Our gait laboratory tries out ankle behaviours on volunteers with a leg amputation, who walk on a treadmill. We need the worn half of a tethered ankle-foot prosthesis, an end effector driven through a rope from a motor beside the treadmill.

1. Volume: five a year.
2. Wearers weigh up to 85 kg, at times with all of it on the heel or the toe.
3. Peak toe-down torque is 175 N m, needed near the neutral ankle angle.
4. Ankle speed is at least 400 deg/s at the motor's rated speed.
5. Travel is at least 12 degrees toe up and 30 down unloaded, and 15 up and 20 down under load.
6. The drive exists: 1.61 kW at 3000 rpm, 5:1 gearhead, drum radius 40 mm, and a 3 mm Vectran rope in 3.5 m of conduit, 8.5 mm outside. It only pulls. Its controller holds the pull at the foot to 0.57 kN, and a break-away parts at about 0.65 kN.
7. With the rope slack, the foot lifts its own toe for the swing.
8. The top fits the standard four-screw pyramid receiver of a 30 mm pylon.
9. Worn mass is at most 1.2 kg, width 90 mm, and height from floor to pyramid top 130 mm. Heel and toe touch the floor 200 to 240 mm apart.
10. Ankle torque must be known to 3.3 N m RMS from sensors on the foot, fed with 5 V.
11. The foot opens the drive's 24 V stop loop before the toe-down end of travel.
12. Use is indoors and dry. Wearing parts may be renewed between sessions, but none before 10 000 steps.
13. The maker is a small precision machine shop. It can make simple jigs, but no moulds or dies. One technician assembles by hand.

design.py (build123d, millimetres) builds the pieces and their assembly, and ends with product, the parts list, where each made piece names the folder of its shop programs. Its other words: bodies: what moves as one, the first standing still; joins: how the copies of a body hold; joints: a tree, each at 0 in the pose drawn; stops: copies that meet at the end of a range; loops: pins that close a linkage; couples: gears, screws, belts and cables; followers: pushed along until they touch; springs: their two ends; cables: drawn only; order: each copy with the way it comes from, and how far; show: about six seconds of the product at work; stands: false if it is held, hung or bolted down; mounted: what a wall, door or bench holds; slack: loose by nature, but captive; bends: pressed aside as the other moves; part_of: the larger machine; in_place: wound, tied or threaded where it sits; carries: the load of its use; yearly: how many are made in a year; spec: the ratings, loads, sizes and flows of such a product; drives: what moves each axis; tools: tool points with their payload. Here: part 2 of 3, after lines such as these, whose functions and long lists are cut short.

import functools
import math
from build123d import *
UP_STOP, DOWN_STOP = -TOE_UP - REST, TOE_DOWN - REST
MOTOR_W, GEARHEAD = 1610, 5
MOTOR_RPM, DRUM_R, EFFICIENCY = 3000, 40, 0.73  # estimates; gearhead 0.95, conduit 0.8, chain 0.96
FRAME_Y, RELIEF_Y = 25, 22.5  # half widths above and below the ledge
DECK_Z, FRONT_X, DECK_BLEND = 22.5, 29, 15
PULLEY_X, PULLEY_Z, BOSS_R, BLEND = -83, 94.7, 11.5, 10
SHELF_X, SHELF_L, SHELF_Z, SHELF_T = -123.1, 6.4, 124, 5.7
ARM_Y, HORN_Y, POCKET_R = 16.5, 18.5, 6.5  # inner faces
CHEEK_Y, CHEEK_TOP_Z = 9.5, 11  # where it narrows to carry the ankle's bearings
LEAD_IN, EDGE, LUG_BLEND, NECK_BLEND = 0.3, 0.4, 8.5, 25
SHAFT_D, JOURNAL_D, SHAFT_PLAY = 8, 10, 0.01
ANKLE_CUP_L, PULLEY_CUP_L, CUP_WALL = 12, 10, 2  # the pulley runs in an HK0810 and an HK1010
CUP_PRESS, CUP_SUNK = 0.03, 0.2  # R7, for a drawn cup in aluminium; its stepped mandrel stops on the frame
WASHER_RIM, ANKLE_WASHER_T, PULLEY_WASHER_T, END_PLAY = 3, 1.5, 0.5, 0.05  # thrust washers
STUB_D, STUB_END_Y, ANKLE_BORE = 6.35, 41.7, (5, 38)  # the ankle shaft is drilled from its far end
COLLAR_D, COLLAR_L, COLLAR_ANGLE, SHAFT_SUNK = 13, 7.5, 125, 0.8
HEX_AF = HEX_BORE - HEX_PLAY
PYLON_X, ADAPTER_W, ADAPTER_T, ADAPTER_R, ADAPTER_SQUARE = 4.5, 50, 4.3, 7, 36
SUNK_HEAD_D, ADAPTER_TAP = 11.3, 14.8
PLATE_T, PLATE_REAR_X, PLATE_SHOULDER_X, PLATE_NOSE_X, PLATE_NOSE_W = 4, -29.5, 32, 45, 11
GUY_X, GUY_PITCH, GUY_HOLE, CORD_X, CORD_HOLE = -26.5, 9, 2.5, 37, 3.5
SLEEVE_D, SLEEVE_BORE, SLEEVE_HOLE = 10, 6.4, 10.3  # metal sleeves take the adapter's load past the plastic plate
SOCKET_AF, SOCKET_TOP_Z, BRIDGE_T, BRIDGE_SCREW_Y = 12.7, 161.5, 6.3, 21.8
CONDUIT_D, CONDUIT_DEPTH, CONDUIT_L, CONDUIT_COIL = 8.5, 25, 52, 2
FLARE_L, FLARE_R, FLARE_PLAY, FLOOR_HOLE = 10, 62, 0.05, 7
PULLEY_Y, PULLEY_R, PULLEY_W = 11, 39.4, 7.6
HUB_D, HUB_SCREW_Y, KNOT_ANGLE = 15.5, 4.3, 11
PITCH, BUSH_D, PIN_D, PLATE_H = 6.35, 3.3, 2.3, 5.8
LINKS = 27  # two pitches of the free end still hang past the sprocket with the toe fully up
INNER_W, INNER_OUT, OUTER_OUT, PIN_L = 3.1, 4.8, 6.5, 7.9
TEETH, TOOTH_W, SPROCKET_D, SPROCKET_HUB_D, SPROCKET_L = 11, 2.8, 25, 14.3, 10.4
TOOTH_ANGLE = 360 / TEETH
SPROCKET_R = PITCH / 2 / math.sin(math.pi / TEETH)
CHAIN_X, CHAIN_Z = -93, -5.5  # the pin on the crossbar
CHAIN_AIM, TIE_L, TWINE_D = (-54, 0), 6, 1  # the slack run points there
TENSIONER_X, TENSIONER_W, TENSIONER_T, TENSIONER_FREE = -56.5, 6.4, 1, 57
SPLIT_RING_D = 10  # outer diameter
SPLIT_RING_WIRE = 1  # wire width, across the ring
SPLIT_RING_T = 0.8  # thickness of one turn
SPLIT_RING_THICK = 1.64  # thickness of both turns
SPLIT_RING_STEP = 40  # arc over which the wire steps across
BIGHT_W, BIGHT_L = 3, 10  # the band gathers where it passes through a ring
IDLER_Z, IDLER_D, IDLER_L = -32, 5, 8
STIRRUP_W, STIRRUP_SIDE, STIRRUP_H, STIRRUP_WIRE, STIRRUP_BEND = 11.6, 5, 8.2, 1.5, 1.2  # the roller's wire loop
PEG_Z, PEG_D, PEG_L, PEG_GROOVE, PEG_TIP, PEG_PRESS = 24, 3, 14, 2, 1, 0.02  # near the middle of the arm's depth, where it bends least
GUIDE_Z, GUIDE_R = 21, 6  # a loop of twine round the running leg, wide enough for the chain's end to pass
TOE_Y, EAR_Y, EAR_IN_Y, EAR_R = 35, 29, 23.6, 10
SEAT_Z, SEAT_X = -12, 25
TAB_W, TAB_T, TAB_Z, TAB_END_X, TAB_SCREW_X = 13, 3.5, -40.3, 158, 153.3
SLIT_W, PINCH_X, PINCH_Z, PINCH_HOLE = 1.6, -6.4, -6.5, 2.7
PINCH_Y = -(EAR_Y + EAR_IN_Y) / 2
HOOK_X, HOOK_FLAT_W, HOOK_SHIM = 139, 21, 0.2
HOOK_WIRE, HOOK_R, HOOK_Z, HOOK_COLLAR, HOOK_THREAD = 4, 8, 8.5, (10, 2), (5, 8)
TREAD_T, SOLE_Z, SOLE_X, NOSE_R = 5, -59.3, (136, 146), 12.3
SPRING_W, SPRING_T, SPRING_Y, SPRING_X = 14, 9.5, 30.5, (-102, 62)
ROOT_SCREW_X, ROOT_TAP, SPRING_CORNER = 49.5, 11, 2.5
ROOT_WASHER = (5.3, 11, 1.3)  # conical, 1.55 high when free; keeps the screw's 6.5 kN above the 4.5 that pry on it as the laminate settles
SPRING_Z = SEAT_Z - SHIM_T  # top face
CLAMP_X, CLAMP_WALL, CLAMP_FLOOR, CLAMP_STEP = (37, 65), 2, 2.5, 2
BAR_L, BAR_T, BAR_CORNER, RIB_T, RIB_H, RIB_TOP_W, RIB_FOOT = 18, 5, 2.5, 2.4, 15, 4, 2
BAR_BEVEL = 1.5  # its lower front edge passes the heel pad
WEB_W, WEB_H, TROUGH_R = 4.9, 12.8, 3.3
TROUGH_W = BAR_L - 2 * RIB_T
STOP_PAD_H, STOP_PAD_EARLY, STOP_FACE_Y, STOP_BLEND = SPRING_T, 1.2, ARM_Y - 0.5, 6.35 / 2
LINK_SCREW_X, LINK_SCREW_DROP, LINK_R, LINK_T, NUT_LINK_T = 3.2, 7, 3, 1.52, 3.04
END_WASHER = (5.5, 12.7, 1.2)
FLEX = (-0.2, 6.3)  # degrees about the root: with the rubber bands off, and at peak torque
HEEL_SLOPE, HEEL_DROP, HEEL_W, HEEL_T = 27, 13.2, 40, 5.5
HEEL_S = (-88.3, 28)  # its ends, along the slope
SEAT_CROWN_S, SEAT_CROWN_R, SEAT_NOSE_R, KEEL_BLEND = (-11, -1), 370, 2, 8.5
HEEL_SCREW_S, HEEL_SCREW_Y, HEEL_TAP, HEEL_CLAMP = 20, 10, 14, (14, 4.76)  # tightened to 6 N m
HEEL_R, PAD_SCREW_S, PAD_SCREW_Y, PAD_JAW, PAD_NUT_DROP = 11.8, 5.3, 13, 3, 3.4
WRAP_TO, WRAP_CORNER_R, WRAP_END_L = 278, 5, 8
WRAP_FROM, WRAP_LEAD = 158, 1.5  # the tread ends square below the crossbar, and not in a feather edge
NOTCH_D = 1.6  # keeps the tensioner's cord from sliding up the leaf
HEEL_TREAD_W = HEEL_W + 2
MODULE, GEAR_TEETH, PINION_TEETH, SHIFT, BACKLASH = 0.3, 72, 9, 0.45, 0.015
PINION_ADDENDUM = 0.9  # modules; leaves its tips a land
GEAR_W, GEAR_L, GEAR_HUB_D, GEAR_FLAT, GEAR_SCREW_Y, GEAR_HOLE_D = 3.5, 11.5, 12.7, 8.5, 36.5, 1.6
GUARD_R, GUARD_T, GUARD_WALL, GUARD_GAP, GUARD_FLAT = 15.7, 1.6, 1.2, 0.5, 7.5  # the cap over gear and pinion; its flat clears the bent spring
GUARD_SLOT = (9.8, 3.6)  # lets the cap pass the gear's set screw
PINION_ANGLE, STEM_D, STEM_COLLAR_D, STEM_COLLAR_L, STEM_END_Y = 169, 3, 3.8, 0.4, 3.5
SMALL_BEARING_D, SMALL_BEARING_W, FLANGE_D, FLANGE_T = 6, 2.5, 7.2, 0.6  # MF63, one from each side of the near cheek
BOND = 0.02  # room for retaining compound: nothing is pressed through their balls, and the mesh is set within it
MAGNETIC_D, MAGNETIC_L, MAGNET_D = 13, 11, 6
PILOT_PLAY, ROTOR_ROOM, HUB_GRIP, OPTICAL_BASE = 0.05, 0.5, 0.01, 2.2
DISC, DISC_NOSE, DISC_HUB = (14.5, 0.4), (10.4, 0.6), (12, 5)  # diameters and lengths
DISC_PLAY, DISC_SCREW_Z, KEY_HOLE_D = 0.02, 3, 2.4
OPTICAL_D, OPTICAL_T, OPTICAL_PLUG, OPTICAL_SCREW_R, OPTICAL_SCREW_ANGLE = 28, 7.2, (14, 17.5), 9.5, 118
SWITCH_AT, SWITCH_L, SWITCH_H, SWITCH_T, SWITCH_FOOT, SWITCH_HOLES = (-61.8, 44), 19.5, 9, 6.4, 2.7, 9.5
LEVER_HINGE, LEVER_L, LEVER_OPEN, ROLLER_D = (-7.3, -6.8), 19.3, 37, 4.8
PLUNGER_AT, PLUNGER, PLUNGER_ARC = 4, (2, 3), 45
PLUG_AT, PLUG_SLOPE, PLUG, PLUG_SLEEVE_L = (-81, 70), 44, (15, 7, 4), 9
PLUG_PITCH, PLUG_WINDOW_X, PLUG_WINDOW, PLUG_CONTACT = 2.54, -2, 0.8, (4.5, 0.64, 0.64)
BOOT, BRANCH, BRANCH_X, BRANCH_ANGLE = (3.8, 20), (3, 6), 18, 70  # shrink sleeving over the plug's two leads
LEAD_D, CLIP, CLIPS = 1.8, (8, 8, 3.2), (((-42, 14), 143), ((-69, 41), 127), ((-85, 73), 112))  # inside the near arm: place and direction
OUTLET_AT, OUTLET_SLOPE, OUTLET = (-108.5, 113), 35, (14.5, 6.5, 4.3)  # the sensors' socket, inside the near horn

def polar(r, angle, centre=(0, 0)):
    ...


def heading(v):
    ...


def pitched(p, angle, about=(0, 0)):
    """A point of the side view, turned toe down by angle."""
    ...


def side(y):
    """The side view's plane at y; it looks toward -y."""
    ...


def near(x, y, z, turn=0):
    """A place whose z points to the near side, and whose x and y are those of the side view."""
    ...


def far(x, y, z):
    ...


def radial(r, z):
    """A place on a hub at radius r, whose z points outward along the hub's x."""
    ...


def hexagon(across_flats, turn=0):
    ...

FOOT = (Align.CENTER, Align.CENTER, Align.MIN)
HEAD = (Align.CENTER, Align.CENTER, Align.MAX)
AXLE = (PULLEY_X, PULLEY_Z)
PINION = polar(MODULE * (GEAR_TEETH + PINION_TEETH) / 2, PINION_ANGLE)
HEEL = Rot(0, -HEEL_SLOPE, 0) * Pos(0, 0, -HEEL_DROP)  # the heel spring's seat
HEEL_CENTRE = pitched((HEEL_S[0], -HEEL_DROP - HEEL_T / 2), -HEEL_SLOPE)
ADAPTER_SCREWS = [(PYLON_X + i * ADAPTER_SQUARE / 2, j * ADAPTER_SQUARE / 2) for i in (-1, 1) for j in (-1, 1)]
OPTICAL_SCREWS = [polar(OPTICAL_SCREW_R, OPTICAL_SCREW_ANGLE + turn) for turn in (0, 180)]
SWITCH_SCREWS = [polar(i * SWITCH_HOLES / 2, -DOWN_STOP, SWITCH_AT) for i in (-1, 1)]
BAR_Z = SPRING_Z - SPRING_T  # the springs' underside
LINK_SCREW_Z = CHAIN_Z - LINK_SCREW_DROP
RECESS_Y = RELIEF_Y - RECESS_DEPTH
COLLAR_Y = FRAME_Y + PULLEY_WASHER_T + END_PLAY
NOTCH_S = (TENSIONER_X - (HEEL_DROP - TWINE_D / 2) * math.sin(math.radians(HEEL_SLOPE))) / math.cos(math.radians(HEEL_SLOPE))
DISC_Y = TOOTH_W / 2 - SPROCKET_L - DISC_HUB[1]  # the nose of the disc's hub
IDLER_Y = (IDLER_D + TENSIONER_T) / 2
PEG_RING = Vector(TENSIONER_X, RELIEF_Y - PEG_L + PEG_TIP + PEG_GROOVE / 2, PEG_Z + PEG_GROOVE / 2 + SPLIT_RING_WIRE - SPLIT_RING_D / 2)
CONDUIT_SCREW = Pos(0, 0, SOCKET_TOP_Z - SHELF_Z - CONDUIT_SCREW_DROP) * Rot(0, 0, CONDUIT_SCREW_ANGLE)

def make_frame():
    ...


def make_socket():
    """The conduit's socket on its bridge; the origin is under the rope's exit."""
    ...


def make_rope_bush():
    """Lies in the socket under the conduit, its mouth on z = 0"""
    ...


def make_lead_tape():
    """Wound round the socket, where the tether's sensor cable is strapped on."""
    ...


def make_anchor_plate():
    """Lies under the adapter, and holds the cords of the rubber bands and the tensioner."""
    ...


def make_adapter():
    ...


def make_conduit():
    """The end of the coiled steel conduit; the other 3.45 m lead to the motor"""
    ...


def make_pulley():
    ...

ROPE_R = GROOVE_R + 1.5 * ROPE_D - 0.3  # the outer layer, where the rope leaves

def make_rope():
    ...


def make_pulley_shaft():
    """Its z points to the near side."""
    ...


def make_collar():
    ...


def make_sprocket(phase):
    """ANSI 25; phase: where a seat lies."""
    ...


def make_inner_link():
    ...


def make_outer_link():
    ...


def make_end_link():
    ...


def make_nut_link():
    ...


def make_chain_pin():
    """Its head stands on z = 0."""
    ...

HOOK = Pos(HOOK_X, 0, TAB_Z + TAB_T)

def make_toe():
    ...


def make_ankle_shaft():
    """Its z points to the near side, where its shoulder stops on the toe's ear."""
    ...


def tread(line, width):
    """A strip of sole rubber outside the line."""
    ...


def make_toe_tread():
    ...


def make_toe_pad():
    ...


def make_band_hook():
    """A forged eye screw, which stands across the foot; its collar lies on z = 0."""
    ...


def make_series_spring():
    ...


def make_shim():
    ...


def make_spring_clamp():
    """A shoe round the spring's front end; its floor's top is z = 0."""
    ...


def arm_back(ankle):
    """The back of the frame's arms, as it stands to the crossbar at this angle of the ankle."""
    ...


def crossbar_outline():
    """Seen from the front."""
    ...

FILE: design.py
def make_crossbar():
    """The origin lies under the chain's pin, level with the springs' seats."""
    end = SPRING_Y + SPRING_W / 2
    with BuildPart() as stop:  # the toe-down stop's face, which runs out of the front rib on a radius
        extrude(side(STOP_BLEND - STOP_FACE_Y) * arm_back(DOWN_STOP), end)
        fillet(stop.edges().group_by(Axis.Y)[-1], STOP_BLEND)
    with BuildPart() as bar:
        extrude(Plane.YZ * crossbar_outline(), BAR_L / 2, both=True)
        fillet([e for e in bar.edges().filter_by(Axis.Z) if abs(e.center().Y) > SPRING_Y], BAR_CORNER)
        for sign in (-1, 1):
            with BuildSketch(side(sign * WEB_W / 2)):
                with Locations((0, RIB_H)):
                    RectangleRounded(TROUGH_W, 2 * RIB_H, TROUGH_R)
            extrude(amount=-sign * end, mode=Mode.SUBTRACT)
        add([stop.part, stop.part.mirror(Plane.XZ)], mode=Mode.SUBTRACT)
        with Locations((0, 0, WEB_H)):
            Box(TROUGH_W, 2 * WEB_W, RIB_H, align=FOOT, mode=Mode.SUBTRACT)
        with Locations(Pos(BAR_L / 2, 0, -BAR_T) * Rot(0, 45, 0)):
            Box(BAR_BEVEL * math.sqrt(2), 2 * end, BAR_BEVEL * math.sqrt(2), mode=Mode.SUBTRACT)
        with Locations(*[near(sign * LINK_SCREW_X, 0, LINK_SCREW_Z - BAR_Z) for sign in (-1, 1)]):
            Hole(1.55)
        with Locations((0, -SPRING_Y), (0, SPRING_Y)):
            Hole(2.5)  # M5
    return bar.part


def stop_pad_outline():
    """Fills the crossbar's trough; its slope meets the back of the frame's arm"""
    with BuildSketch() as outline:
        Rectangle(TROUGH_W, STOP_PAD_H, align=(Align.CENTER, Align.MIN))
        fillet(outline.vertices(), TROUGH_R)
        with Locations((0, TROUGH_R)):
            Rectangle(TROUGH_W / 2, STOP_PAD_H - TROUGH_R, align=Align.MIN)
        add(arm_back(DOWN_STOP - STOP_PAD_EARLY), mode=Mode.SUBTRACT)
    return outline.sketch


def make_stop_pad():
    with BuildPart() as pad:
        extrude(stop_pad_outline(), RELIEF_Y - ARM_Y)
    return pad.part


# ---- Heel: x along the spring

def make_heel_spring():
    with BuildPart() as spring:
        with Locations((HEEL_S[0], 0, 0)):
            Box(HEEL_S[1] - HEEL_S[0], HEEL_W, HEEL_T, align=(Align.MIN, Align.CENTER, Align.MAX))
        with Locations(*[(HEEL_SCREW_S, sign * HEEL_SCREW_Y) for sign in (-1, 1)]):
            Hole(3.2)
        with Locations(*[(HEEL_S[0] + PAD_SCREW_S, sign * PAD_SCREW_Y) for sign in (-1, 1)]):
            Hole(1.7)
        with Locations((NOTCH_S, -HEEL_W / 2), (NOTCH_S, HEEL_W / 2)):
            Hole(NOTCH_D / 2)
    return spring.part


def make_heel_clamp():
    with BuildPart() as clamp:
        with BuildSketch():
            RectangleRounded(HEEL_CLAMP[0], HEEL_W, 3)
            with Locations((0, -HEEL_SCREW_Y), (0, HEEL_SCREW_Y)):
                Circle(3.3, mode=Mode.SUBTRACT)
        extrude(amount=HEEL_CLAMP[1])
    return clamp.part


def make_heel_pad():
    with BuildPart() as pad:
        with BuildSketch(side(0)):
            Circle(HEEL_R)
            with Locations((-0.2, 0)):
                Rectangle(2 * HEEL_R, HEEL_T + 0.2, align=(Align.MIN, Align.CENTER), mode=Mode.SUBTRACT)
            with Locations((PAD_SCREW_S - 2.9, -HEEL_T / 2 - PAD_NUT_DROP)):
                Rectangle(HEEL_R, HEEL_R, align=(Align.MIN, Align.MAX), mode=Mode.SUBTRACT)  # holds the nuts
        extrude(amount=HEEL_W / 2, both=True)
        with Locations(*[(PAD_SCREW_S, sign * PAD_SCREW_Y, HEEL_T / 2 + PAD_JAW) for sign in (-1, 1)]):
            Hole(1.75)
            Cylinder(3.25, HEEL_R, align=FOOT, mode=Mode.SUBTRACT)
    return pad.part


WRAP_FLAT = (HEEL_R - WRAP_CORNER_R) * math.tan(math.radians(360 - WRAP_TO) / 2)


def heel_sole():
    """The line along which the heel's tread is glued, from its rear end to the front."""
    with BuildLine() as sole:
        wrap = CenterArc((0, 0), HEEL_R, WRAP_FROM, WRAP_TO - WRAP_FROM)
        Line(wrap @ 0 - (wrap % 0) * WRAP_LEAD, wrap @ 0)
        flat = Line(wrap @ 1, wrap @ 1 + (wrap % 1) * WRAP_FLAT)
        corner = JernArc(flat @ 1, flat % 1, WRAP_CORNER_R, 360 - WRAP_TO)
        PolarLine(corner @ 1, WRAP_END_L, 90)
    return Wire(sole.edges().sort_by(lambda e: heading(e @ 0.5) % 360 if (e @ 0.5).X < HEEL_R - 0.01 else 360))


def make_heel_tread():
    return tread(heel_sole(), HEEL_TREAD_W)


# ---- Encoders and limit switch

def gear_outline(teeth, shift, phase=0, addendum=1):
    """Involute teeth of 20 degrees; the middle of one lies at phase."""
    pitch_r, pressure = MODULE * teeth / 2, math.radians(20)
    base, tip, root = pitch_r * math.cos(pressure), pitch_r + MODULE * (addendum + shift), pitch_r - MODULE * (1.25 - shift)

    def half_angle(r):
        roll = math.acos(min(base / r, 1))
        return math.degrees((MODULE * (math.pi / 2 + 2 * shift * math.tan(pressure)) - BACKLASH / 2) / 2 / pitch_r + math.tan(pressure) - pressure - math.tan(roll) + roll)

    foot, step = max(base, root), 360 / teeth
    radii = [math.hypot(base, (1 - k) * math.sqrt(foot ** 2 - base ** 2) + k * math.sqrt(tip ** 2 - base ** 2)) for k in (0, 0.35, 0.6, 0.8, 1)]
    with BuildSketch() as outline:
        with BuildLine():
            for a in (phase + k * step for k in range(teeth)):
                for sign in (-1, 1):
                    flank = [polar(r, a + sign * half_angle(r)) for r in radii]
                    Spline(*flank)
                    if foot > root:
                        Line(polar(root, a + sign * half_angle(root)), flank[0])
                CenterArc((0, 0), tip, a - half_angle(tip), 2 * half_angle(tip))
                CenterArc((0, 0), root, a + half_angle(root), step - 2 * half_angle(root))
        make_face()
    return outline.sketch


def make_encoder_gear():
    with BuildPart() as gear:
        extrude(gear_outline(GEAR_TEETH, -SHIFT), GEAR_W)
        Cylinder(GEAR_HUB_D / 2, GEAR_L, align=FOOT)
        Hole(STUB_D / 2)
        chamfer(gear.edges().group_by(Axis.Z)[-1], LEAD_IN)
        with Locations((0, -GEAR_FLAT, 0)):
            Box(30, 10, 2 * GEAR_L, align=(Align.CENTER, Align.MAX, Align.CENTER), mode=Mode.SUBTRACT)  # clears the bent spring
        with Locations(radial(GEAR_HUB_D / 2, GEAR_SCREW_Y - EAR_Y)):
            Hole(1.5, GEAR_HUB_D / 2)  # M3
            Hole(GEAR_HOLE_D / 2)
    return gear.part


def make_gear_guard():
    """A cap on the gear's hub; its face stands on z = 0, and its rim reaches back round gear and pinion."""
    rim = GEAR_W + GUARD_GAP - 0.3
    with BuildPart() as guard:
        Cylinder(GUARD_R, GUARD_T, align=FOOT)
        Cylinder(GUARD_R, rim, align=HEAD)
        Cylinder(GUARD_R - GUARD_WALL, rim, align=HEAD, mode=Mode.SUBTRACT)
        Hole((GEAR_HUB_D + BOND) / 2)
        Box(*GUARD_SLOT, 4 * GUARD_T, align=(Align.MIN, Align.CENTER, Align.CENTER), mode=Mode.SUBTRACT)
        with Locations((0, -GUARD_FLAT, 0)):
            Box(3 * GUARD_R, GUARD_R, 2 * GUARD_R, align=(Align.CENTER, Align.MAX, Align.CENTER), mode=Mode.SUBTRACT)
    return guard.part


def make_pinion():
    """A stem pinion; its collar lies on z = 0, on the outer bearing."""
    off_mesh = PINION_ANGLE % (360 / GEAR_TEETH) * GEAR_TEETH / PINION_TEETH
    neck, r = EAR_Y - RELIEF_Y - FLANGE_T, (STEM_D - BOND) / 2
    with BuildPart() as pinion:
        Cylinder(r, RELIEF_Y + FLANGE_T - STEM_END_Y, align=HEAD)
        chamfer(pinion.edges().group_by(Axis.Z)[0], LEAD_IN)
        Cylinder(STEM_COLLAR_D / 2, STEM_COLLAR_L, align=FOOT)
        Cylinder(r, neck - 0.3, align=FOOT)
        Cylinder(1, neck, align=FOOT)
        extrude(Pos(0, 0, neck) * gear_outline(PINION_TEETH, SHIFT, PINION_ANGLE + 180 + 180 / PINION_TEETH + off_mesh, PINION_ADDENDUM), GEAR_W)
    return pinion.part


def make_ankle_encoder():
    with BuildPart() as case:
        Cylinder(MAGNETIC_D / 2, MAGNETIC_L, align=FOOT)
        with Locations((-MAGNETIC_D / 2, 0, MAGNETIC_L)):
            Box(5, 7, 4, align=HEAD)  # three-pole socket
        Cylinder((FLANGE_D + PILOT_PLAY) / 2, 8, align=FOOT, mode=Mode.SUBTRACT)  # fits over the inner bearing's flange
    return case.part


def make_magnet_hub():
    with BuildPart() as hub:
        Cylinder(STEM_COLLAR_D / 2, 1, align=FOOT)
        with Locations((0, 0, 1)):
            Cylinder(MAGNET_D / 2, 6, align=FOOT)
        Cylinder((STEM_D - BOND - HUB_GRIP) / 2, CHEEK_Y - STEM_END_Y, align=FOOT, mode=Mode.SUBTRACT)
    return hub.part


def make_pulley_encoder():
    with BuildPart() as case:
        with BuildSketch():
            Circle(OPTICAL_D / 2)
            Rectangle(*OPTICAL_PLUG, align=(Align.CENTER, Align.MIN))
        extrude(amount=-OPTICAL_T)
        CounterBoreHole(SHAFT_D / 2 + 0.4, (SHAFT_D + PILOT_PLAY) / 2 + CUP_WALL, OPTICAL_BASE - 0.3)  # fits over the near bearing's end
        with Locations((0, 0, -OPTICAL_BASE)):
            Cylinder(DISC[0] / 2 + ROTOR_ROOM, DISC_Y + ARM_Y - OPTICAL_BASE + DISC_NOSE[1] + DISC[1] + ROTOR_ROOM, align=HEAD, mode=Mode.SUBTRACT)
            Cylinder(DISC_HUB[0] / 2 + ROTOR_ROOM, OPTICAL_T, align=HEAD, mode=Mode.SUBTRACT)
        with Locations(radial(0, -ARM_Y - DISC_Y - DISC_SCREW_Z)):
            Cylinder(KEY_HOLE_D / 2, OPTICAL_D, align=FOOT, mode=Mode.SUBTRACT)  # a key reaches the hub's set screw from the front
        with Locations(*[Pos(p.X, p.Y, -OPTICAL_T) * Rot(180, 0, 0) for p in OPTICAL_SCREWS]):
            CounterBoreHole(1.2, 2.05, 2.2)
    return case.part


def make_encoder_disc():
    """The code disc on its hub, whose nose stands on z = 0"""
    r = (SHAFT_D - SHAFT_PLAY + DISC_PLAY) / 2
    with BuildPart() as disc:
        Cylinder(DISC_NOSE[0] / 2, DISC_NOSE[1], align=FOOT)
        with Locations((0, 0, DISC_NOSE[1])):
            Cylinder(DISC[0] / 2, DISC[1], align=FOOT)
            Cylinder(DISC_HUB[0] / 2, DISC_HUB[1] - DISC_NOSE[1], align=FOOT)
        Hole(r)
        with Locations((0, 0, DISC_HUB[1])):
            Cone(r, r + ROTOR_ROOM, ROTOR_ROOM, align=HEAD, mode=Mode.SUBTRACT)  # the shaft centres it as it enters
        with Locations(radial(DISC_HUB[0] / 2, DISC_SCREW_Z)):
            Hole(1, DISC_HUB[0] / 2)  # M2
    return disc.part


def make_encoder_plug():
    with BuildPart() as plug:
        Box(OPTICAL_PLUG[0] - 0.5, 1.2, 4.5, align=(Align.CENTER, Align.MIN, Align.CENTER))
    return plug.part


def plunger(room, start, arc):
    with BuildPart() as button:
        with BuildSketch(Plane.XZ.rotated((0, 0, start))):
            with Locations((PLUNGER_AT, 0)):
                RectangleRounded(PLUNGER[0] + 2 * room, PLUNGER[1] + 2 * room, 0.6)
        revolve(revolution_arc=arc)
    return button.part


def make_switch():
    """The origin is between its holes; the lever lies at -y."""
    way_in = plunger(0.1, 0, PLUNGER_ARC)
    with BuildPart() as case:
        with Locations((0, SWITCH_FOOT - SWITCH_H / 2, 0)):
            Box(SWITCH_L, SWITCH_H, SWITCH_T, align=FOOT)
        chamfer(case.edges().filter_by(Axis.Z), 0.4)
        with Locations(*[(x, SWITCH_FOOT, SWITCH_T / 2) for x in (-8, 0.8, 8)]):
            Box(0.5, 3.5, 2.8, align=(Align.CENTER, Align.MIN, Align.CENTER))  # terminals COM, NO, NC
        for z in (0.6, SWITCH_T - 1.2):
            with Locations((LEVER_HINGE[0], LEVER_HINGE[1] + 0.3, z)):
                Cylinder(1.3, 0.6, align=FOOT)
        with Locations((*LEVER_HINGE, SWITCH_T / 2)):
            Cylinder(0.45, SWITCH_T, mode=Mode.SUBTRACT)
            Cylinder(0.75, SWITCH_T - 2.4, mode=Mode.SUBTRACT)
            add(way_in, mode=Mode.SUBTRACT)
        with Locations((-SWITCH_HOLES / 2, 0), (SWITCH_HOLES / 2, 0)):
            Hole(1.17)
    return case.part


def make_switch_lever():
    """About its hinge, along x."""
    with BuildPart() as lever:
        Cylinder(0.4, SWITCH_T - 1)
        Cylinder(0.65, SWITCH_T - 2.6)
        with Locations((0, -0.3, 0)):
            Box(LEVER_L - ROLLER_D / 2 + 0.5, 0.3, SWITCH_T - 2.6, align=(Align.MIN, Align.CENTER, Align.CENTER))
        with Locations((LEVER_L, 0, 0)):
            Cylinder(ROLLER_D / 2, SWITCH_T - 3)
            Cylinder(0.8, SWITCH_T - 2.2)
        add(plunger(0, -4, PLUNGER_ARC))
    return lever.part


BRANCH_PLACE = Pos(BRANCH_X, 0, PLUG[2] / 2) * Rot(0, 0, BRANCH_ANGLE) * radial(0, 0)


def make_switch_plug():
    with BuildPart() as plug:
        Box(*PLUG, align=FOOT)
        with Locations((PLUG[0] / 2, 0, 0)):
            Box(PLUG_SLEEVE_L, PLUG[1] - 2, PLUG[2] - 0.6, align=(Align.MIN, Align.CENTER, Align.MIN))
        with Locations(radial(PLUG[0] / 2, PLUG[2] / 2)):
            Cylinder(BOOT[0] / 2, BOOT[1] - PLUG[0] / 2, align=FOOT)
        with Locations(BRANCH_PLACE):
            Cylinder(BRANCH[0] / 2, BRANCH[1], align=FOOT)
        with Locations((PLUG_WINDOW_X, 0, PLUG[2])):
            with GridLocations(0, PLUG_PITCH, 1, 2):
                Box(PLUG[0] - 3, 1, 2 * PLUG_WINDOW, mode=Mode.SUBTRACT)  # windows over the contacts
    return plug.part


def make_plug_contact():
    with BuildPart() as contact:
        Box(*PLUG_CONTACT, align=FOOT)
    return contact.part


def make_sensor_socket():
    """The leads enter at +x; the tether's plug goes in from -y"""
    with BuildPart() as socket:
        Box(*OUTLET, align=FOOT)
        with Locations((0, -OUTLET[1] / 2, OUTLET[2] / 2)):
            Box(OUTLET[0] - 2, OUTLET[1], OUTLET[2] - 1.8, mode=Mode.SUBTRACT)
        with Locations((0, -OUTLET[1] / 2, OUTLET[2])):
            Box(4, OUTLET[1] / 2, OUTLET[2] / 2, mode=Mode.SUBTRACT)  # keys the plug by its latch
    return socket.part


def make_lead_clip():
    with BuildPart() as clip:
        Box(*CLIP, align=FOOT)
        with Locations((0, -LEAD_D / 2 - 0.2, 0.6)):
            Box(CLIP[0], CLIP[1], LEAD_D + 0.1, align=(Align.CENTER, Align.MIN, Align.MIN), mode=Mode.SUBTRACT)
        with Locations((0, 2, 0.6)):
            Box(CLIP[0], CLIP[1], CLIP[2], align=(Align.CENTER, Align.MIN, Align.MIN), mode=Mode.SUBTRACT)
    return clip.part


# ---- Rubber bands, their link, and the tensioner

BAND_REAR, BAND_MID = (70.5, 9.6), (105, -3.2)
BAND_LAYERS = ((13, 6.5, 0.6), (13.5, 10, -0.5), (12, 11, 0.4), (9, 9, -0.3))  # each layer's width at the link and in the eye, and its side shift
BAND_T, BAND_EYE, BAND_WAIST = 1.5, 1.9, 0.1
LINK_CORNERS, LINK_WIRE, LINK_BEND = ((51, 21.5), (73.4, 17.4), (67.8, 1.2), (59, 4)), 2.4, 2.5
GATE_D, GATE_L, RIVET_D = 3.4, 11, 3.8
CORD_D, CORD_PIVOT = 2.4, (PLATE_NOSE_X - 1, DECK_Z + PLATE_T / 2)


def band_front():
    return Vector(HOOK_X, TAB_Z + TAB_T + HOOK_SHIM + HOOK_Z + HOOK_R)


def band_section(along):
    """along: 0 at the link, 1 in the hook's eye."""
    gap = BAND_WAIST + (BAND_EYE - BAND_WAIST) * (2 * along - 1) ** 2
    with BuildSketch() as section:
        for k, (wide, narrow, shift) in enumerate(BAND_LAYERS):
            with Locations((gap + (k + 0.5) * BAND_T, shift)):
                Rectangle(BAND_T, wide + (narrow - wide) * along ** 3)
    return section.sketch


def make_bands():
    path = side(0) * Edge.make_three_point_arc(BAND_REAR, BAND_MID, band_front())
    stations = [Plane(path @ (k / 6), (0, 1, 0), path % (k / 6)).location * Rot(0, 0, 15 * k) for k in range(7)]
    with BuildPart() as bands:
        for strand in (0, 180):
            loft([place * Rot(0, 0, strand) * band_section(k / 6) for k, place in enumerate(stations)])
        for place, along in ((stations[0], 0), (stations[-1], 1)):
            revolve(place * band_section(along), Axis(place.position, Plane(place).y_dir * (1 - 2 * along)), 180)
    return bands.part


def make_band_link():
    with BuildLine(side(0)) as ring:
        FilletPolyline(*LINK_CORNERS, radius=LINK_BEND, close=True)
    rear, front = (Vector(x, 0, z) for x, z in LINK_CORNERS[:2])
    back = (rear - front).normalized()
    with BuildPart() as link:
        add(strand(ring.wire(), LINK_WIRE))
        with Locations(Plane(front + back * 1.6 * LINK_BEND, z_dir=back).location):  # the gate, and the rivet that it turns on
            Cylinder(GATE_D / 2, GATE_L, align=FOOT)
            Sphere(RIVET_D / 2)
    return link.part


def strand(path, d):
    with BuildPart() as wire:
        with BuildSketch(Plane(path @ 0, z_dir=path % 0)):
            Circle(d / 2)
        sweep(path=path)
    return wire.part


def chain_ring():
    """The centre of the ring on the chain's free end, in the side view."""
    return PINS[-1] + (PINS[-1] - PINS[-2]).normalized() * (TIE_L - TWINE_D / 2 - SPLIT_RING_WIRE + SPLIT_RING_D / 2)


def make_split_ring_ring():
    mean = (SPLIT_RING_D - SPLIT_RING_WIRE) / 2
    with BuildPart() as ring:
        for turn, start in ((0, SPLIT_RING_STEP / 2 + 2), (1, SPLIT_RING_STEP / 2)):
            with BuildSketch(Plane.XZ.rotated((0, 0, start))):
                with Locations((mean, SPLIT_RING_T / 2 + turn * (SPLIT_RING_THICK - SPLIT_RING_T))):
                    RectangleRounded(SPLIT_RING_WIRE, SPLIT_RING_T, 0.3 * SPLIT_RING_T)
            revolve(axis=Axis.Z, revolution_arc=358 - SPLIT_RING_STEP)
        for k in range(7):  # the wire steps from the lower turn up to the upper one
            rise = (k / 6) ** 2 * (3 - k / 3)
            with BuildSketch(Plane.XZ.rotated((0, 0, (k / 6 - 0.5) * SPLIT_RING_STEP))):
                with Locations((mean, SPLIT_RING_T / 2 + rise * (SPLIT_RING_THICK - SPLIT_RING_T))):
                    RectangleRounded(SPLIT_RING_WIRE, SPLIT_RING_T, 0.3 * SPLIT_RING_T)
        loft()
    return ring.part


def bight():
    """The band's end round a ring's wire: the ring lies about the origin, and the band leaves it along x."""
    wire = ((SPLIT_RING_D - SPLIT_RING_WIRE) / 2, 0)
    with BuildPart() as fold:
        with BuildSketch(Plane.XZ.offset(-BIGHT_W / 2)):
            with Locations(wire):
                RectangleRounded(SPLIT_RING_WIRE + TENSIONER_T + 0.6, SPLIT_RING_THICK + TENSIONER_T, 0.9)
        extrude(amount=BIGHT_W)
        with BuildSketch(Plane.XZ):
            with Locations(wire):
                RectangleRounded(SPLIT_RING_WIRE, SPLIT_RING_THICK, 0.3 * SPLIT_RING_T)
        revolve(mode=Mode.SUBTRACT)
    return fold.part


def leg_outline(ring, *bends):
    """A leg of the band in the side view, from under the ring through the bends."""
    onward = (bends[0] - ring).normalized()
    across, start, full = onward.rotate(Axis.Z, 90), ring + onward * SPLIT_RING_D / 2, ring + onward * (SPLIT_RING_D / 2 + BIGHT_L)
    edges = [[start + across * (s * BIGHT_W / 2), full + across * (s * TENSIONER_W / 2), *[p + Vector(s * TENSIONER_W / 2, 0) for p in bends]] for s in (-1, 1)]
    with BuildSketch() as outline:
        Polygon(*edges[0], *edges[1][::-1], align=None)
        fillet([v for v in outline.vertices() if bends[-1].Y + 1 < v.Y < start.Y - 1], 2 * BIGHT_L)
    return outline.sketch


def make_tensioner():
    ring, guide = chain_ring(), Vector(TENSIONER_X, GUIDE_Z)
    place = near(ring.X, 0, ring.Y, heading(guide - ring))
    with BuildPart() as leg:
        extrude(side(0) * leg_outline(ring, guide, Vector(TENSIONER_X, IDLER_Z)), TENSIONER_T / 2, both=True)
        add(place * bight())
    return leg.part


def make_standing_leg():
    """The same band's other leg, under the roller and up to the ring on the pin"""
    inner, outer, top = IDLER_D / 2, IDLER_D / 2 + TENSIONER_T, PEG_RING.Z - SPLIT_RING_D / 2
    place = near(*PEG_RING, -90)
    with BuildPart() as leg:
        with BuildSketch(Plane.YZ.offset(TENSIONER_X)):
            with Locations((IDLER_Y, IDLER_Z)):
                Circle(outer)
                Circle(inner, mode=Mode.SUBTRACT)
                Rectangle(2 * outer, outer, align=(Align.CENTER, Align.MIN), mode=Mode.SUBTRACT)
            Polygon((IDLER_Y + inner, IDLER_Z), (IDLER_Y + outer, IDLER_Z), (PEG_RING.Y + TENSIONER_T / 2, top), (PEG_RING.Y - TENSIONER_T / 2, top), align=None)
        extrude(amount=TENSIONER_W, both=True)
        extrude(side(0) * leg_outline(Vector(PEG_RING.X, PEG_RING.Z), Vector(TENSIONER_X, IDLER_Z - IDLER_D)), FRAME_Y, both=True, mode=Mode.INTERSECT)
        add(place * bight())
    return leg.part


def make_peg():
    """Its outer end lies on z = 0"""
    with BuildPart() as peg:
        Cylinder(PEG_D / 2, PEG_L, align=HEAD)
        chamfer(peg.edges().filter_by(GeomType.CIRCLE), LEAD_IN)
        with Locations((0, 0, PEG_TIP - PEG_L)):
            Cylinder(PEG_D / 2, PEG_GROOVE, align=FOOT, mode=Mode.SUBTRACT)
            Cylinder(PEG_GROOVE / 2, PEG_GROOVE, align=FOOT)
    return peg.part


def stirrup_line():
    """The roller's wire loop; the origin is the middle of the bar that the roller turns on."""
    with BuildLine(Plane.XZ) as loop:
        half = [(STIRRUP_W / 2, 0), (STIRRUP_W / 2, -STIRRUP_SIDE)]
        FilletPolyline(*half, (0, -STIRRUP_H), *[(-x, z) for x, z in half[::-1]], radius=STIRRUP_BEND, close=True)
    return loop.wire()


def make_stirrup():
    return strand(stirrup_line(), STIRRUP_WIRE)


def make_chain_tie():
    """Twine, passed several times through the chain's last bush, at the origin, and through the tensioner's ring."""
    outside = INNER_OUT / 2 + TWINE_D / 2 + 0.05
    with BuildLine(Plane.XZ) as loop:
        FilletPolyline((0, -outside), (TIE_L, -outside), (TIE_L, outside), (0, outside), radius=1.5)
    with BuildPart() as tie:
        Cylinder(PIN_D / 2, 2 * outside + TWINE_D)
        add(strand(loop.wire(), TWINE_D - 0.1))
        with Locations((TIE_L - 1.8, 0, outside)):
            Sphere(1.3)  # the knot
    return tie.part


def make_heel_cord():
    """Twine round the heel spring, with an eye for the roller's loop."""
    eye, eye_r = Vector(TENSIONER_X, IDLER_Y, IDLER_Z + stirrup_line().bounding_box().min.Z), (STIRRUP_WIRE + TWINE_D) / 2 + 0.05
    on_top = (HEEL * Pos(NOTCH_S, 0, TWINE_D / 2)).position
    across = Plane(on_top, (0, 1, 0), polar(1, HEEL_SLOPE).rotate(Axis.X, 90))
    with BuildSketch(across) as girth:
        RectangleRounded(HEEL_W - NOTCH_D + TWINE_D + 0.2, HEEL_T + TWINE_D, 0.7, align=(Align.CENTER, Align.MAX))
    with BuildPart() as cord:
        add(strand(girth.sketch.wire(), TWINE_D))
        with Locations(eye):
            Torus(eye_r, TWINE_D / 2, rotation=(0, 90, 0))
        with Locations(on_top + Vector(0, IDLER_Y, 0)):
            Cylinder(TWINE_D / 2 - 0.15, eye.Z - on_top.Z - eye_r, align=FOOT)
    return cord.part


def make_cord_knot():
    with BuildPart() as knot:
        with BuildSketch(Plane.XZ):
            with Locations((1.8, -1), (2.1, 1)):
                Circle(CORD_D / 2 + 0.1)
            with Locations((0, -2)):
                Rectangle(CORD_D / 2, 11, align=(Align.MIN, Align.MIN))
        revolve()
    return knot.part


def make_guy_knot():
    """Ties the tensioner's guide loop to the anchor plate."""
    with BuildPart() as knot:
        with BuildSketch(Plane.XZ):
            with Locations((0.8, -0.4), (0.8, 0.4)):
                Circle(TWINE_D / 2)
            Rectangle(TWINE_D / 2, 3 * TWINE_D, align=(Align.MIN, Align.CENTER))
        revolve()
    return knot.part


# ---- Standard parts

CAP_HEAD = {2: (3.8, 1.5), 2.5: (4.5, 2), 3: (5.5, 2.5), 5: (8.5, 4), 6: (10, 5)}  # head and key

def cross_recess(size, top):
    with BuildPart() as cross:
        with Locations((0, 0, top)):
            Box(size, size / 5, size / 2, align=HEAD)
            Box(size / 5, size, size / 2, align=HEAD)
            Cone(size / 6, size / 2, size / 2, align=HEAD, mode=Mode.INTERSECT)
    return cross.part


def make_cap_screw(d, length):
    with BuildPart() as screw:
        Cylinder(CAP_HEAD[d][0] / 2, d, align=FOOT)
        Cylinder(d / 2, length, align=HEAD)
        chamfer(screw.edges().group_by(Axis.Z)[0] + screw.edges().group_by(Axis.Z)[-1], d / 10)
        extrude(Pos(0, 0, d) * hexagon(CAP_HEAD[d][1]), -0.55 * d, mode=Mode.SUBTRACT)
    return screw.part


def make_set_screw(length, d=3):
    key = {2: 0.9, 3: 1.5}[d]
    with BuildPart() as screw:
        Cylinder(d / 2, length, align=HEAD)
        chamfer(screw.edges().group_by(Axis.Z)[0], 0.12 * d)
        extrude(hexagon(key), -key, mode=Mode.SUBTRACT)
    return screw.part


def make_adapter_screw():
    with BuildPart() as screw:
        Cylinder(3, 20, align=HEAD)
        Cylinder(SUNK_HEAD_D / 2, 0.3, align=HEAD)
        with Locations((0, 0, -0.3)):
            Cone(3, SUNK_HEAD_D / 2, SUNK_HEAD_D / 2 - 3, align=HEAD)
        add(cross_recess(6.8, 0), mode=Mode.SUBTRACT)
    return screw.part


def make_switch_screw():
    with BuildPart() as screw:
        Cylinder(2, 1.6, align=FOOT)
        fillet(screw.edges().group_by(Axis.Z)[-1], 0.85)
        Cylinder(1, 12, align=HEAD)
        add(cross_recess(2.2, 1.6), mode=Mode.SUBTRACT)
    return screw.part


def make_lock_nut():
    with BuildPart() as nut:
        extrude(hexagon(5.5), 2.4)
        Cylinder(2.6, 4, align=FOOT)
        fillet(nut.edges().group_by(Axis.Z)[-1], 0.4)
        Hole(1.5)
    return nut.part


def make_ring(bore, outside, length):
    with BuildPart() as ring:
        Cylinder(outside / 2, length, align=FOOT)
        Hole(bore / 2)
    return ring.part


def make_insert():
    with BuildPart() as insert:
        Cylinder(2, 5, align=HEAD)
        Hole(1.5)
    return insert.part


def make_thrust_washer(shaft, thickness):
    return make_ring(shaft + 0.1, shaft + 2 * WASHER_RIM, thickness)


def make_flanged_ring():
    """A small bearing's outer ring; its flange stands on z = 0."""
    with BuildPart() as ring:
        Cylinder(FLANGE_D / 2, FLANGE_T, align=FOOT)
        Cylinder(SMALL_BEARING_D / 2, SMALL_BEARING_W - FLANGE_T, align=HEAD)
        Hole(2.05)
    return ring.part


def make_needle_cup(shaft, length):
    with BuildPart() as cup:
        Cylinder(shaft / 2 + CUP_WALL, length)
        fillet(cup.edges().filter_by(GeomType.CIRCLE), 0.4)
        Cylinder(shaft / 2 + CUP_WALL - 0.5, length - 1, mode=Mode.SUBTRACT)
        Hole(shaft / 2 + 0.3)
    return cup.part


def make_needles(shaft, length):
    middle = shaft / 2 + 0.75
    with BuildPart() as needles:
        Cylinder(middle + 0.375, length - 1.2)  # the cage
        Hole(middle - 0.3)
        with PolarLocations(middle, int(math.pi * middle)):
            Cylinder(0.74, length - 2.2)
    return needles.part


# ---- How the chain lies

def root(f, low, high):
    for _ in range(40):
        middle = (low + high) / 2
        low, high = (middle, high) if (f(middle) > 0) == (f(low) > 0) else (low, middle)
    return middle


def chain_pins(anchor, phase):
    """The pins from the crossbar over the sprocket toward the tensioner, and by how much the pulling run is too short.
    Pin k has its seat at phase - k teeth."""
    def seat(k):
        return polar(SPROCKET_R, phase - k * TOOTH_ANGLE, AXLE)

    def bends(a, b, c):
        return (b - a).cross(c - b).Z < 0

    hook = Vector(CHAIN_AIM)
    first = next(k for k in range(1, LINKS) if phase - k * TOOTH_ANGLE < 240 and bends(anchor, seat(k), seat(k + 1)))
    last = next((k for k in range(first, LINKS) if not bends(seat(k), seat(k + 1), hook)), LINKS)
    pins = [anchor + (seat(first) - anchor) * (k / first) for k in range(first)] + [seat(k) for k in range(first, last + 1)]
    tail, off_line = (LINKS - last) * PITCH, SLACK_WAY.cross(seat(last) - hook).Z
    pins += [polar(PITCH * k, heading(SLACK_WAY) - math.degrees(math.asin(off_line / tail)), tuple(seat(last))) for k in range(1, LINKS - last + 1)]
    return pins, (seat(first) - anchor).length - first * PITCH


def chain_pin(ankle, flex):
    return pitched(pitched((CHAIN_X, CHAIN_Z), flex, FLEX_AT), ankle)


def link_angles(pins):
    return [heading(b - a) for a, b in zip(pins, pins[1:])]


TO_AIM = Vector(CHAIN_AIM) - Vector(AXLE)
SLACK_WAY = polar(1, heading(TO_AIM) - math.degrees(math.asin(SPROCKET_R / TO_AIM.length)))  # the line of the tensioner's pull
FLEX_AT = (SEAT_X + 2, SPRING_Z - SPRING_T / 2)
TOP_SEAT = 180 + (PULLEY_Z - CHAIN_Z) / PITCH * TOOTH_ANGLE
PHASE = root(lambda phase: chain_pins(chain_pin(0, 0), phase)[1], TOP_SEAT - 20, TOP_SEAT + 20)
PINS = chain_pins(chain_pin(0, 0), PHASE)[0]
RATIO = round(-CHAIN_X / (TEETH * PITCH / 2 / math.pi), 2)  # pulley to ankle, near neutral
GEARING = GEARHEAD * ROPE_R / DRUM_R * RATIO  # motor to ankle


def posed(ankle):
    """The joints with the pulley wound RATIO times ankle; the series springs take up the rest, and the last link follows the tensioner."""
    phase = PHASE - RATIO * ankle
    flex = root(lambda f: chain_pins(chain_pin(ankle, f), phase)[1], -2, FLEX[1])
    turned = [0, *[(a - b - ankle - flex + 180) % 360 - 180 for a, b in zip(link_angles(PINS), link_angles(chain_pins(chain_pin(ankle, flex), phase)[0]))]]
    joints = {f"chain {k + 1}": round((b - a + 180) % 360 - 180, 3) for k, (a, b) in enumerate(zip(turned, turned[1:-1]))}
    pull = heading(band_front() - Vector(CORD_PIVOT)) - heading(pitched(tuple(band_front())[:2], ankle) - Vector(CORD_PIVOT))
    return {"ankle": ankle, "series springs": round(flex, 3), "band link": round(pull, 1), **joints}


# The foot stands on its heel and toe, with the heel spring unloaded.
NOSE_CENTRE = Vector(SOLE_X[1], SOLE_Z + NOSE_R)
LEAN = root(lambda a: pitched(tuple(NOSE_CENTRE)[:2], a).Y - NOSE_R - pitched(tuple(HEEL_CENTRE)[:2], a).Y + HEEL_R, 0, 5)
STAND = Pos(0, 0, HEEL_R + TREAD_T - pitched(tuple(HEEL_CENTRE)[:2], LEAN).Y) * Rot(0, LEAN, 0)


def spot(x, y, z):
    return [round(v, 3) for v in (STAND * Pos(x, y, z)).position]


def way(x, y, z):
    return [round(v, 5) for v in Vector(x, y, z).normalized().rotate(Axis.Y, LEAN)]


SIDES = (-1, 1)
HEEL_PAD = HEEL * Pos(HEEL_S[0], 0, -HEEL_T / 2)
HEEL_ROOT = (HEEL * Pos(SEAT_CROWN_S[1], 0, -HEEL_T / 2)).position
SWITCH = near(SWITCH_AT[0], -FRAME_Y, SWITCH_AT[1], -DOWN_STOP)
LEVER = SWITCH * Pos(*LEVER_HINGE, SWITCH_T / 2) * Rot(0, 0, -LEVER_OPEN)
COLLAR = near(PULLEY_X, -COLLAR_Y, PULLEY_Z, COLLAR_ANGLE)
OUTLET_PLACE = near(OUTLET_AT[0], -HORN_Y, OUTLET_AT[1], -OUTLET_SLOPE) * Rot(180, 0, 0)
PLUG_PLACE = near(PLUG_AT[0], -FRAME_Y, PLUG_AT[1], -PLUG_SLOPE)
KNOT, GUY_KNOT = (48.5, 0, 16.5), (GUY_X - 5, 0, DECK_Z + PLATE_T + 0.8)


def facing(x, y, z):
    """Points outward on the side of y."""
    return near(x, y, z) if y < 0 else far(x, y, z)


if __name__ == "__main__":
    links = [near(p.X, 0, p.Y, a) for p, a in zip(PINS, link_angles(PINS))]
    inner_link, outer_link = make_inner_link(), make_outer_link()
    on_pulley = near(PULLEY_X, PULLEY_Y, PULLEY_Z)
    on_shaft = near(PULLEY_X, 0, PULLEY_Z)
    ankle_cups = [facing(0, s * (RECESS_Y - CUP_SUNK - ANKLE_CUP_L / 2), 0) for s in SIDES]
    near_cup, far_cup = [facing(PULLEY_X, s * (FRAME_Y - CUP_SUNK - PULLEY_CUP_L / 2), PULLEY_Z) for s in SIDES]
    small_bearings = [near(PINION.X, -RELIEF_Y, PINION.Y), far(PINION.X, -CHEEK_Y, PINION.Y)]
    down = Rot(180, 0, 0)
    assembly = Compound(children=[
        STAND * make_frame(),  # Frame
        STAND * Pos(SHELF_X, PULLEY_Y, SHELF_Z) * make_socket(),  # Conduit socket
        *[STAND * Pos(SHELF_X, s * BRIDGE_SCREW_Y, SHELF_Z + BRIDGE_T) * make_cap_screw(3, 12) for s in SIDES],  # Socket screw
        STAND * Pos(SHELF_X, PULLEY_Y, SOCKET_TOP_Z - CONDUIT_DEPTH - FLARE_L) * make_rope_bush(),  # Rope bush
        STAND * Pos(SHELF_X, PULLEY_Y, SOCKET_TOP_Z - CONDUIT_DEPTH) * make_conduit(),  # Conduit
        STAND * Pos(SHELF_X, PULLEY_Y, SHELF_Z) * CONDUIT_SCREW * radial(CONDUIT_D / 2 + 3, 0) * make_set_screw(3),  # Conduit screw
        STAND * Pos(SHELF_X, PULLEY_Y, SHELF_Z) * make_lead_tape(),  # Lead tape
        *[STAND * near(x, -ARM_Y, z, turn) * down * make_lead_clip() for (x, z), turn in CLIPS],  # Lead clip
        STAND * OUTLET_PLACE * make_sensor_socket(),  # Sensor socket
        STAND * Pos(0, 0, DECK_Z) * make_anchor_plate(),  # Anchor plate
        *[STAND * Pos(x, y, DECK_Z) * make_ring(SLEEVE_BORE, SLEEVE_D, PLATE_T) for x, y in ADAPTER_SCREWS],  # Adapter sleeve
        STAND * Pos(PYLON_X, 0, DECK_Z + PLATE_T) * make_adapter(),  # Pyramid adapter
        *[STAND * Pos(x, y, DECK_Z + PLATE_T + ADAPTER_T) * make_adapter_screw() for x, y in ADAPTER_SCREWS],  # Adapter screw
        STAND * HEEL * make_heel_spring(),  # Heel spring
        STAND * HEEL * Pos(HEEL_SCREW_S, 0, -HEEL_T - HEEL_CLAMP[1]) * make_heel_clamp(),  # Heel clamp
        *[STAND * HEEL * Pos(HEEL_SCREW_S, s * HEEL_SCREW_Y, -HEEL_T - HEEL_CLAMP[1]) * down * make_cap_screw(6, 20) for s in SIDES],  # Heel screw
        STAND * HEEL_PAD * make_heel_pad(),  # Heel pad
        *[STAND * HEEL_PAD * Pos(PAD_SCREW_S, s * PAD_SCREW_Y, HEEL_T / 2 + PAD_JAW) * make_cap_screw(3, 16) for s in SIDES],  # Heel pad screw
        *[STAND * HEEL_PAD * Pos(PAD_SCREW_S, s * PAD_SCREW_Y, -HEEL_T / 2 - PAD_NUT_DROP) * down * Rot(0, 0, 30) * make_lock_nut() for s in SIDES],  # Heel pad nut
        STAND * Pos(HEEL_CENTRE.X, 0, HEEL_CENTRE.Y) * make_heel_tread(),  # Heel tread
        *[STAND * place * make_needle_cup(JOURNAL_D, ANKLE_CUP_L) for place in ankle_cups],  # Ankle bearing cup
        *[STAND * place * make_needles(JOURNAL_D, ANKLE_CUP_L) for place in ankle_cups],  # Ankle bearing needles
        *[STAND * facing(0, s * RECESS_Y, 0) * make_thrust_washer(JOURNAL_D, ANKLE_WASHER_T) for s in SIDES],  # Ankle washer
        STAND * make_toe(),  # Toe
        STAND * near(0, 0, 0) * make_ankle_shaft(),  # Ankle shaft
        STAND * Pos(PINCH_X, PINCH_Y, PINCH_Z) * down * make_cap_screw(2.5, 12),  # Ear screw
        STAND * near(0, -EAR_Y, 0) * make_encoder_gear(),  # Encoder gear
        STAND * near(0, 0, 0) * radial(STUB_D / 2 + 6, GEAR_SCREW_Y) * make_set_screw(6),  # Gear screw
        STAND * near(0, -EAR_Y - GEAR_W - GUARD_GAP, 0) * make_gear_guard(),  # Gear guard
        STAND * near(PINION.X, -RELIEF_Y - FLANGE_T, PINION.Y) * make_pinion(),  # Pinion
        *[STAND * place * make_flanged_ring() for place in small_bearings],  # Pinion bearing outer
        *[STAND * place * Pos(0, 0, FLANGE_T - SMALL_BEARING_W) * make_ring(STEM_D, 4, SMALL_BEARING_W) for place in small_bearings],  # Pinion bearing inner
        STAND * far(PINION.X, -CHEEK_Y, PINION.Y) * make_ankle_encoder(),  # Ankle encoder
        STAND * far(PINION.X, FLANGE_T - CHEEK_Y, PINION.Y) * make_magnet_hub(),  # Ankle encoder magnet
        *[STAND * Pos(0, s * SPRING_Y, SPRING_Z) * make_series_spring() for s in SIDES],  # Series spring
        *[STAND * Pos(0, s * SPRING_Y, SPRING_Z) * make_shim() for s in SIDES],  # Spring shim
        *[STAND * Pos(0, s * SPRING_Y, BAR_Z) * make_spring_clamp() for s in SIDES],  # Spring clamp
        *[STAND * Pos(ROOT_SCREW_X, s * SPRING_Y, BAR_Z - CLAMP_FLOOR) * down * make_ring(*ROOT_WASHER) for s in SIDES],  # Root washer
        *[STAND * Pos(ROOT_SCREW_X, s * SPRING_Y, BAR_Z - CLAMP_FLOOR - ROOT_WASHER[2]) * down * make_cap_screw(5, 22) for s in SIDES],  # Root screw
        STAND * Pos(CHAIN_X, 0, BAR_Z) * make_crossbar(),  # Crossbar
        *[STAND * near(CHAIN_X, y, BAR_Z) * make_stop_pad() for y in (-ARM_Y, RELIEF_Y)],  # Stop pad
        *[STAND * Pos(CHAIN_X, s * SPRING_Y, SPRING_Z) * make_ring(*END_WASHER) for s in SIDES],  # Crossbar washer
        *[STAND * Pos(CHAIN_X, s * SPRING_Y, SPRING_Z + END_WASHER[2]) * make_cap_screw(5, 16) for s in SIDES],  # Crossbar screw
        STAND * near(CHAIN_X, -WEB_W / 2, CHAIN_Z) * make_end_link(),  # Chain end link
        STAND * near(CHAIN_X, WEB_W / 2 + NUT_LINK_T, CHAIN_Z) * make_nut_link(),  # Chain nut link
        *[STAND * near(CHAIN_X + s * LINK_SCREW_X, -WEB_W / 2 - LINK_T, LINK_SCREW_Z) * make_cap_screw(3, 10) for s in SIDES],  # Link screw
        STAND * near(CHAIN_X, -WEB_W / 2 - LINK_T, CHAIN_Z) * make_chain_pin(),  # Chain pin
        *[STAND * place * inner_link for place in links[::2]],  # Chain inner link
        *[STAND * place * outer_link for place in links[1::2]],  # Chain outer link
        STAND * make_tensioner(),  # Chain tensioner
        STAND * make_standing_leg(),  # Tensioner standing leg
        *[STAND * place * Pos(0, 0, -SPLIT_RING_THICK / 2) * make_split_ring_ring() for place in (near(chain_ring().X, 0, chain_ring().Y), near(*PEG_RING))],  # Tensioner ring
        STAND * far(TENSIONER_X, RELIEF_Y, PEG_Z) * make_peg(),  # Tensioner pin
        STAND * Pos(TENSIONER_X, IDLER_Y, IDLER_Z) * make_stirrup(),  # Tensioner loop
        STAND * Pos(TENSIONER_X, IDLER_Y, IDLER_Z) * radial(-IDLER_L / 2, 0) * make_ring(STIRRUP_WIRE + 0.2, IDLER_D, IDLER_L),  # Tensioner roller
        STAND * links[-1] * Pos(PITCH, 0, 0) * make_chain_tie(),  # Chain tie
        STAND * make_heel_cord(),  # Heel cord
        STAND * Pos(GUY_KNOT) * Rot(0, 90, 0) * make_guy_knot(),  # Guy cord knot
        STAND * make_toe_pad(),  # Toe pad
        STAND * make_toe_tread(),  # Toe tread
        STAND * Pos(TAB_SCREW_X, 0, TAB_Z) * make_insert(),  # Toe pad insert
        STAND * Pos(TAB_SCREW_X, 0, TAB_Z + TAB_T) * make_cap_screw(3, 8),  # Toe pad screw
        STAND * HOOK * make_ring(HOOK_THREAD[0] + 0.1, HOOK_COLLAR[0], HOOK_SHIM),  # Hook shim
        STAND * HOOK * Pos(0, 0, HOOK_SHIM) * make_band_hook(),  # Band hook
        STAND * make_bands(),  # Rubber bands
        STAND * make_band_link(),  # Band link
        STAND * Pos(KNOT) * Rot(-24, 145, 0) * make_cord_knot(),  # Cord knot
        STAND * on_pulley * make_pulley(),  # Pulley
        STAND * on_pulley * make_rope(),  # Rope
        STAND * on_shaft * make_pulley_shaft(),  # Pulley shaft
        STAND * on_shaft * make_sprocket(PHASE % TOOTH_ANGLE),  # Sprocket
        *[STAND * on_shaft * radial(HEX_AF / 2 + 3, z) * make_set_screw(3) for z in (SPROCKET_L / 2 + 1, -HUB_SCREW_Y)],  # Hub screw
        STAND * near_cup * make_needle_cup(SHAFT_D, PULLEY_CUP_L),  # Pulley bearing cup
        STAND * near_cup * make_needles(SHAFT_D, PULLEY_CUP_L),  # Pulley bearing needles
        STAND * far_cup * make_needle_cup(JOURNAL_D, PULLEY_CUP_L),  # Far pulley bearing cup
        STAND * far_cup * make_needles(JOURNAL_D, PULLEY_CUP_L),  # Far pulley bearing needles
        STAND * near(PULLEY_X, -FRAME_Y, PULLEY_Z) * make_thrust_washer(SHAFT_D, PULLEY_WASHER_T),  # Pulley washer
        STAND * far(PULLEY_X, FRAME_Y, PULLEY_Z) * make_thrust_washer(JOURNAL_D, PULLEY_WASHER_T),  # Far pulley washer
        STAND * COLLAR * make_collar(),  # Collar
        STAND * COLLAR * radial(SHAFT_D / 2 + 8, COLLAR_L / 2) * make_set_screw(8),  # Collar screw
        STAND * near(PULLEY_X, -ARM_Y, PULLEY_Z) * make_pulley_encoder(),  # Pulley encoder
        STAND * far(PULLEY_X, DISC_Y, PULLEY_Z) * make_encoder_disc(),  # Pulley encoder disc
        STAND * far(PULLEY_X, DISC_Y, PULLEY_Z) * radial((SHAFT_D - SHAFT_PLAY) / 2 + 2, DISC_SCREW_Z) * make_set_screw(2, d=2),  # Disc screw
        STAND * near(PULLEY_X, OPTICAL_T / 2 - ARM_Y, PULLEY_Z + OPTICAL_PLUG[1]) * make_encoder_plug(),  # Pulley encoder socket
        *[STAND * far(PULLEY_X + p.X, OPTICAL_T - 2.2 - ARM_Y, PULLEY_Z + p.Y) * make_cap_screw(2, 10) for p in OPTICAL_SCREWS],  # Encoder screw
        STAND * SWITCH * make_switch(),  # Limit switch
        STAND * LEVER * make_switch_lever(),  # Limit switch lever
        *[STAND * near(p.X, -FRAME_Y - SWITCH_T, p.Y) * make_switch_screw() for p in SWITCH_SCREWS],  # Switch screw
        STAND * PLUG_PLACE * make_switch_plug(),  # Switch plug
        *[STAND * PLUG_PLACE * Pos(PLUG_WINDOW_X, s * PLUG_PITCH / 2, PLUG[2] - PLUG_WINDOW) * make_plug_contact() for s in SIDES],  # Switch plug contact
    ])

ALUMINIUM = {"material": "aluminium 7075-T6", "finish": "aluminium"}
# The leaves are cut from bow-limb bar, fibres lengthwise: 67 % glass, 1000 MPa in bending, about 65 between the plies, modulus 40 GPa.
# The heel sees 300 MPa under the wearer's whole weight. The series springs see 530 at peak torque, and at their short root 55 to 60 between the plies,
# 40 in an ordinary step, so their life is finite: each is proof-loaded, calibrated before each session, and renewed when it is 5 % softer or its root whitens.
LEAF_STOCK = "unidirectional E-glass epoxy laminate"
GLASS_FIBRE = {"material": LEAF_STOCK, "finish": "#2b2b2d plastic"}
PRINTED = {"material": "ABS", "finish": "#f1edd8 plastic"}
SOLE_RUBBER = {"material": "rubber", "finish": "black rubber"}
SHAFT_STEEL = {"material": "case-hardening steel 16MnCr5", "finish": "steel"}
BLACK, YELLOW, RED = "blackened steel", "#d8c66a fabric", "#8e3424 fabric"


def bought(name, material, finish, grams, **more):
    return {"bought": name, "material": material, "finish": finish, "grams": grams, **more}


def thread(male, d, pitch, start, end):
    return {"male": male, "d": d, "pitch": pitch, "from": list(start), "to": list(end)}


def copies(*names):
    """Name, or (name, count)."""
    return [f"{name}-{k + 1}" for name, count in (n if isinstance(n, tuple) else (n, 1) for n in names) for k in range(count)]


def put(what, towards, travel):
    return {"put": what if isinstance(what, list) else [what], "from": way(*towards), "travel": travel}


def hinge(name, on, moves, x, z, **more):
    return {"name": name, "type": "hinge", "on": on, "moves": moves, "at": spot(x, 0, z), "axis": [0, 1, 0], **more}


def cable(d, finish, *points):
    """points: body, place, direction"""
    return {"d": d, "finish": finish, "through": [[body, spot(*place), way(*towards)] for body, place, towards in points]}


def heads(angle):
    """A direction in the side view."""
    return (polar(1, angle).X, 0, polar(1, angle).Y)


def on(place, x, y, z):
    return tuple((place * Pos(x, y, z)).position)


UP, DOWN, NEAR, FAR, AHEAD, BEHIND = (0, 0, 1), (0, 0, -1), (0, -1, 0), (0, 1, 0), (1, 0, 0), (-1, 0, 0)
HEEL_UP = (-math.sin(math.radians(HEEL_SLOPE)), 0, math.cos(math.radians(HEEL_SLOPE)))
HEEL_DOWN = tuple(-v for v in HEEL_UP)
HEEL_BACK = (-HEEL_UP[2], 0, HEEL_UP[0])
CHAIN_COPIES = [f"Chain {'outer' if k % 2 else 'inner'} link-{k // 2 + 1}" for k in range(LINKS)]
CHAIN_BODIES = ["crossbar", *[f"link {k + 1}" for k in range(LINKS)]]
TETHER = "Bowden tether, 3.5 m of coiled steel conduit round a 3 mm Vectran rope, from a 1.61 kW servomotor with 5:1 gearhead"
CHAIN = f"roller chain ANSI 25, {LINKS} pitches, open"
ANKLE_BEARING, PULLEY_BEARING, FAR_BEARING = (f"drawn cup needle bearing {size}" for size in ("HK1012, 10 x 14 x 12", "HK0810, 8 x 12 x 10", "HK1010, 10 x 14 x 10"))
SMALL_BEARING = "flanged ball bearing MF63ZZ, 3 x 6 x 2.5"
MAGNETIC, OPTICAL = "absolute magnetic kit encoder, 10 bit, analog, 5 V 16 mA", "optical kit encoder, 512 counts, hub tapped M2, 5 V 20 mA"
MICROSWITCH = "subminiature long-stroke microswitch with roller lever, 20 x 9, sliding contacts, 1.9 pretravel and 1.1 overtravel at the plunger, 30 V 0.1 A"
SWITCH_PLUG = "two-pole latching plug, 2.54 pitch, 3 A"
TENSIONER = f"endless neoprene band, tan, oil-proof, 45 Shore A, {TENSIONER_FREE} long laid flat, {TENSIONER_W} x {TENSIONER_T / 2}"
ROLLER_LOOP = f"wire strap loop with roller, for a strap of {IDLER_L}"


INSIDE_Y = 1.55 - ARM_Y


def lead(lane, *start):
    """A sensor's shielded lead: inside the near arm to the socket on its horn"""
    end = (on(OUTLET_PLACE, OUTLET[0] / 2, (1 - lane) * (LEAD_D + 0.1), OUTLET[2] / 2), heads(180 - OUTLET_SLOPE))
    return cable(LEAD_D, "black rubber", *[("frame", *p) for p in (*start, end)])


def step(ankles, seconds):
    return [{"move": posed(a), "seconds": round(seconds / len(ankles), 3), "steady": True} for a in ankles]


product = {
    "name": "Tethered ankle-foot prosthesis end effector",
    "yearly": 5,
    "part_of": "ankle-foot prosthesis emulator",
    "pieces": {
        "Frame": {"folder": "frame", **ALUMINIUM},
        "Conduit socket": {"folder": "conduit_socket", **ALUMINIUM},
        "Toe": {"folder": "toe", **ALUMINIUM},
        "Pulley": {"folder": "pulley", **ALUMINIUM},
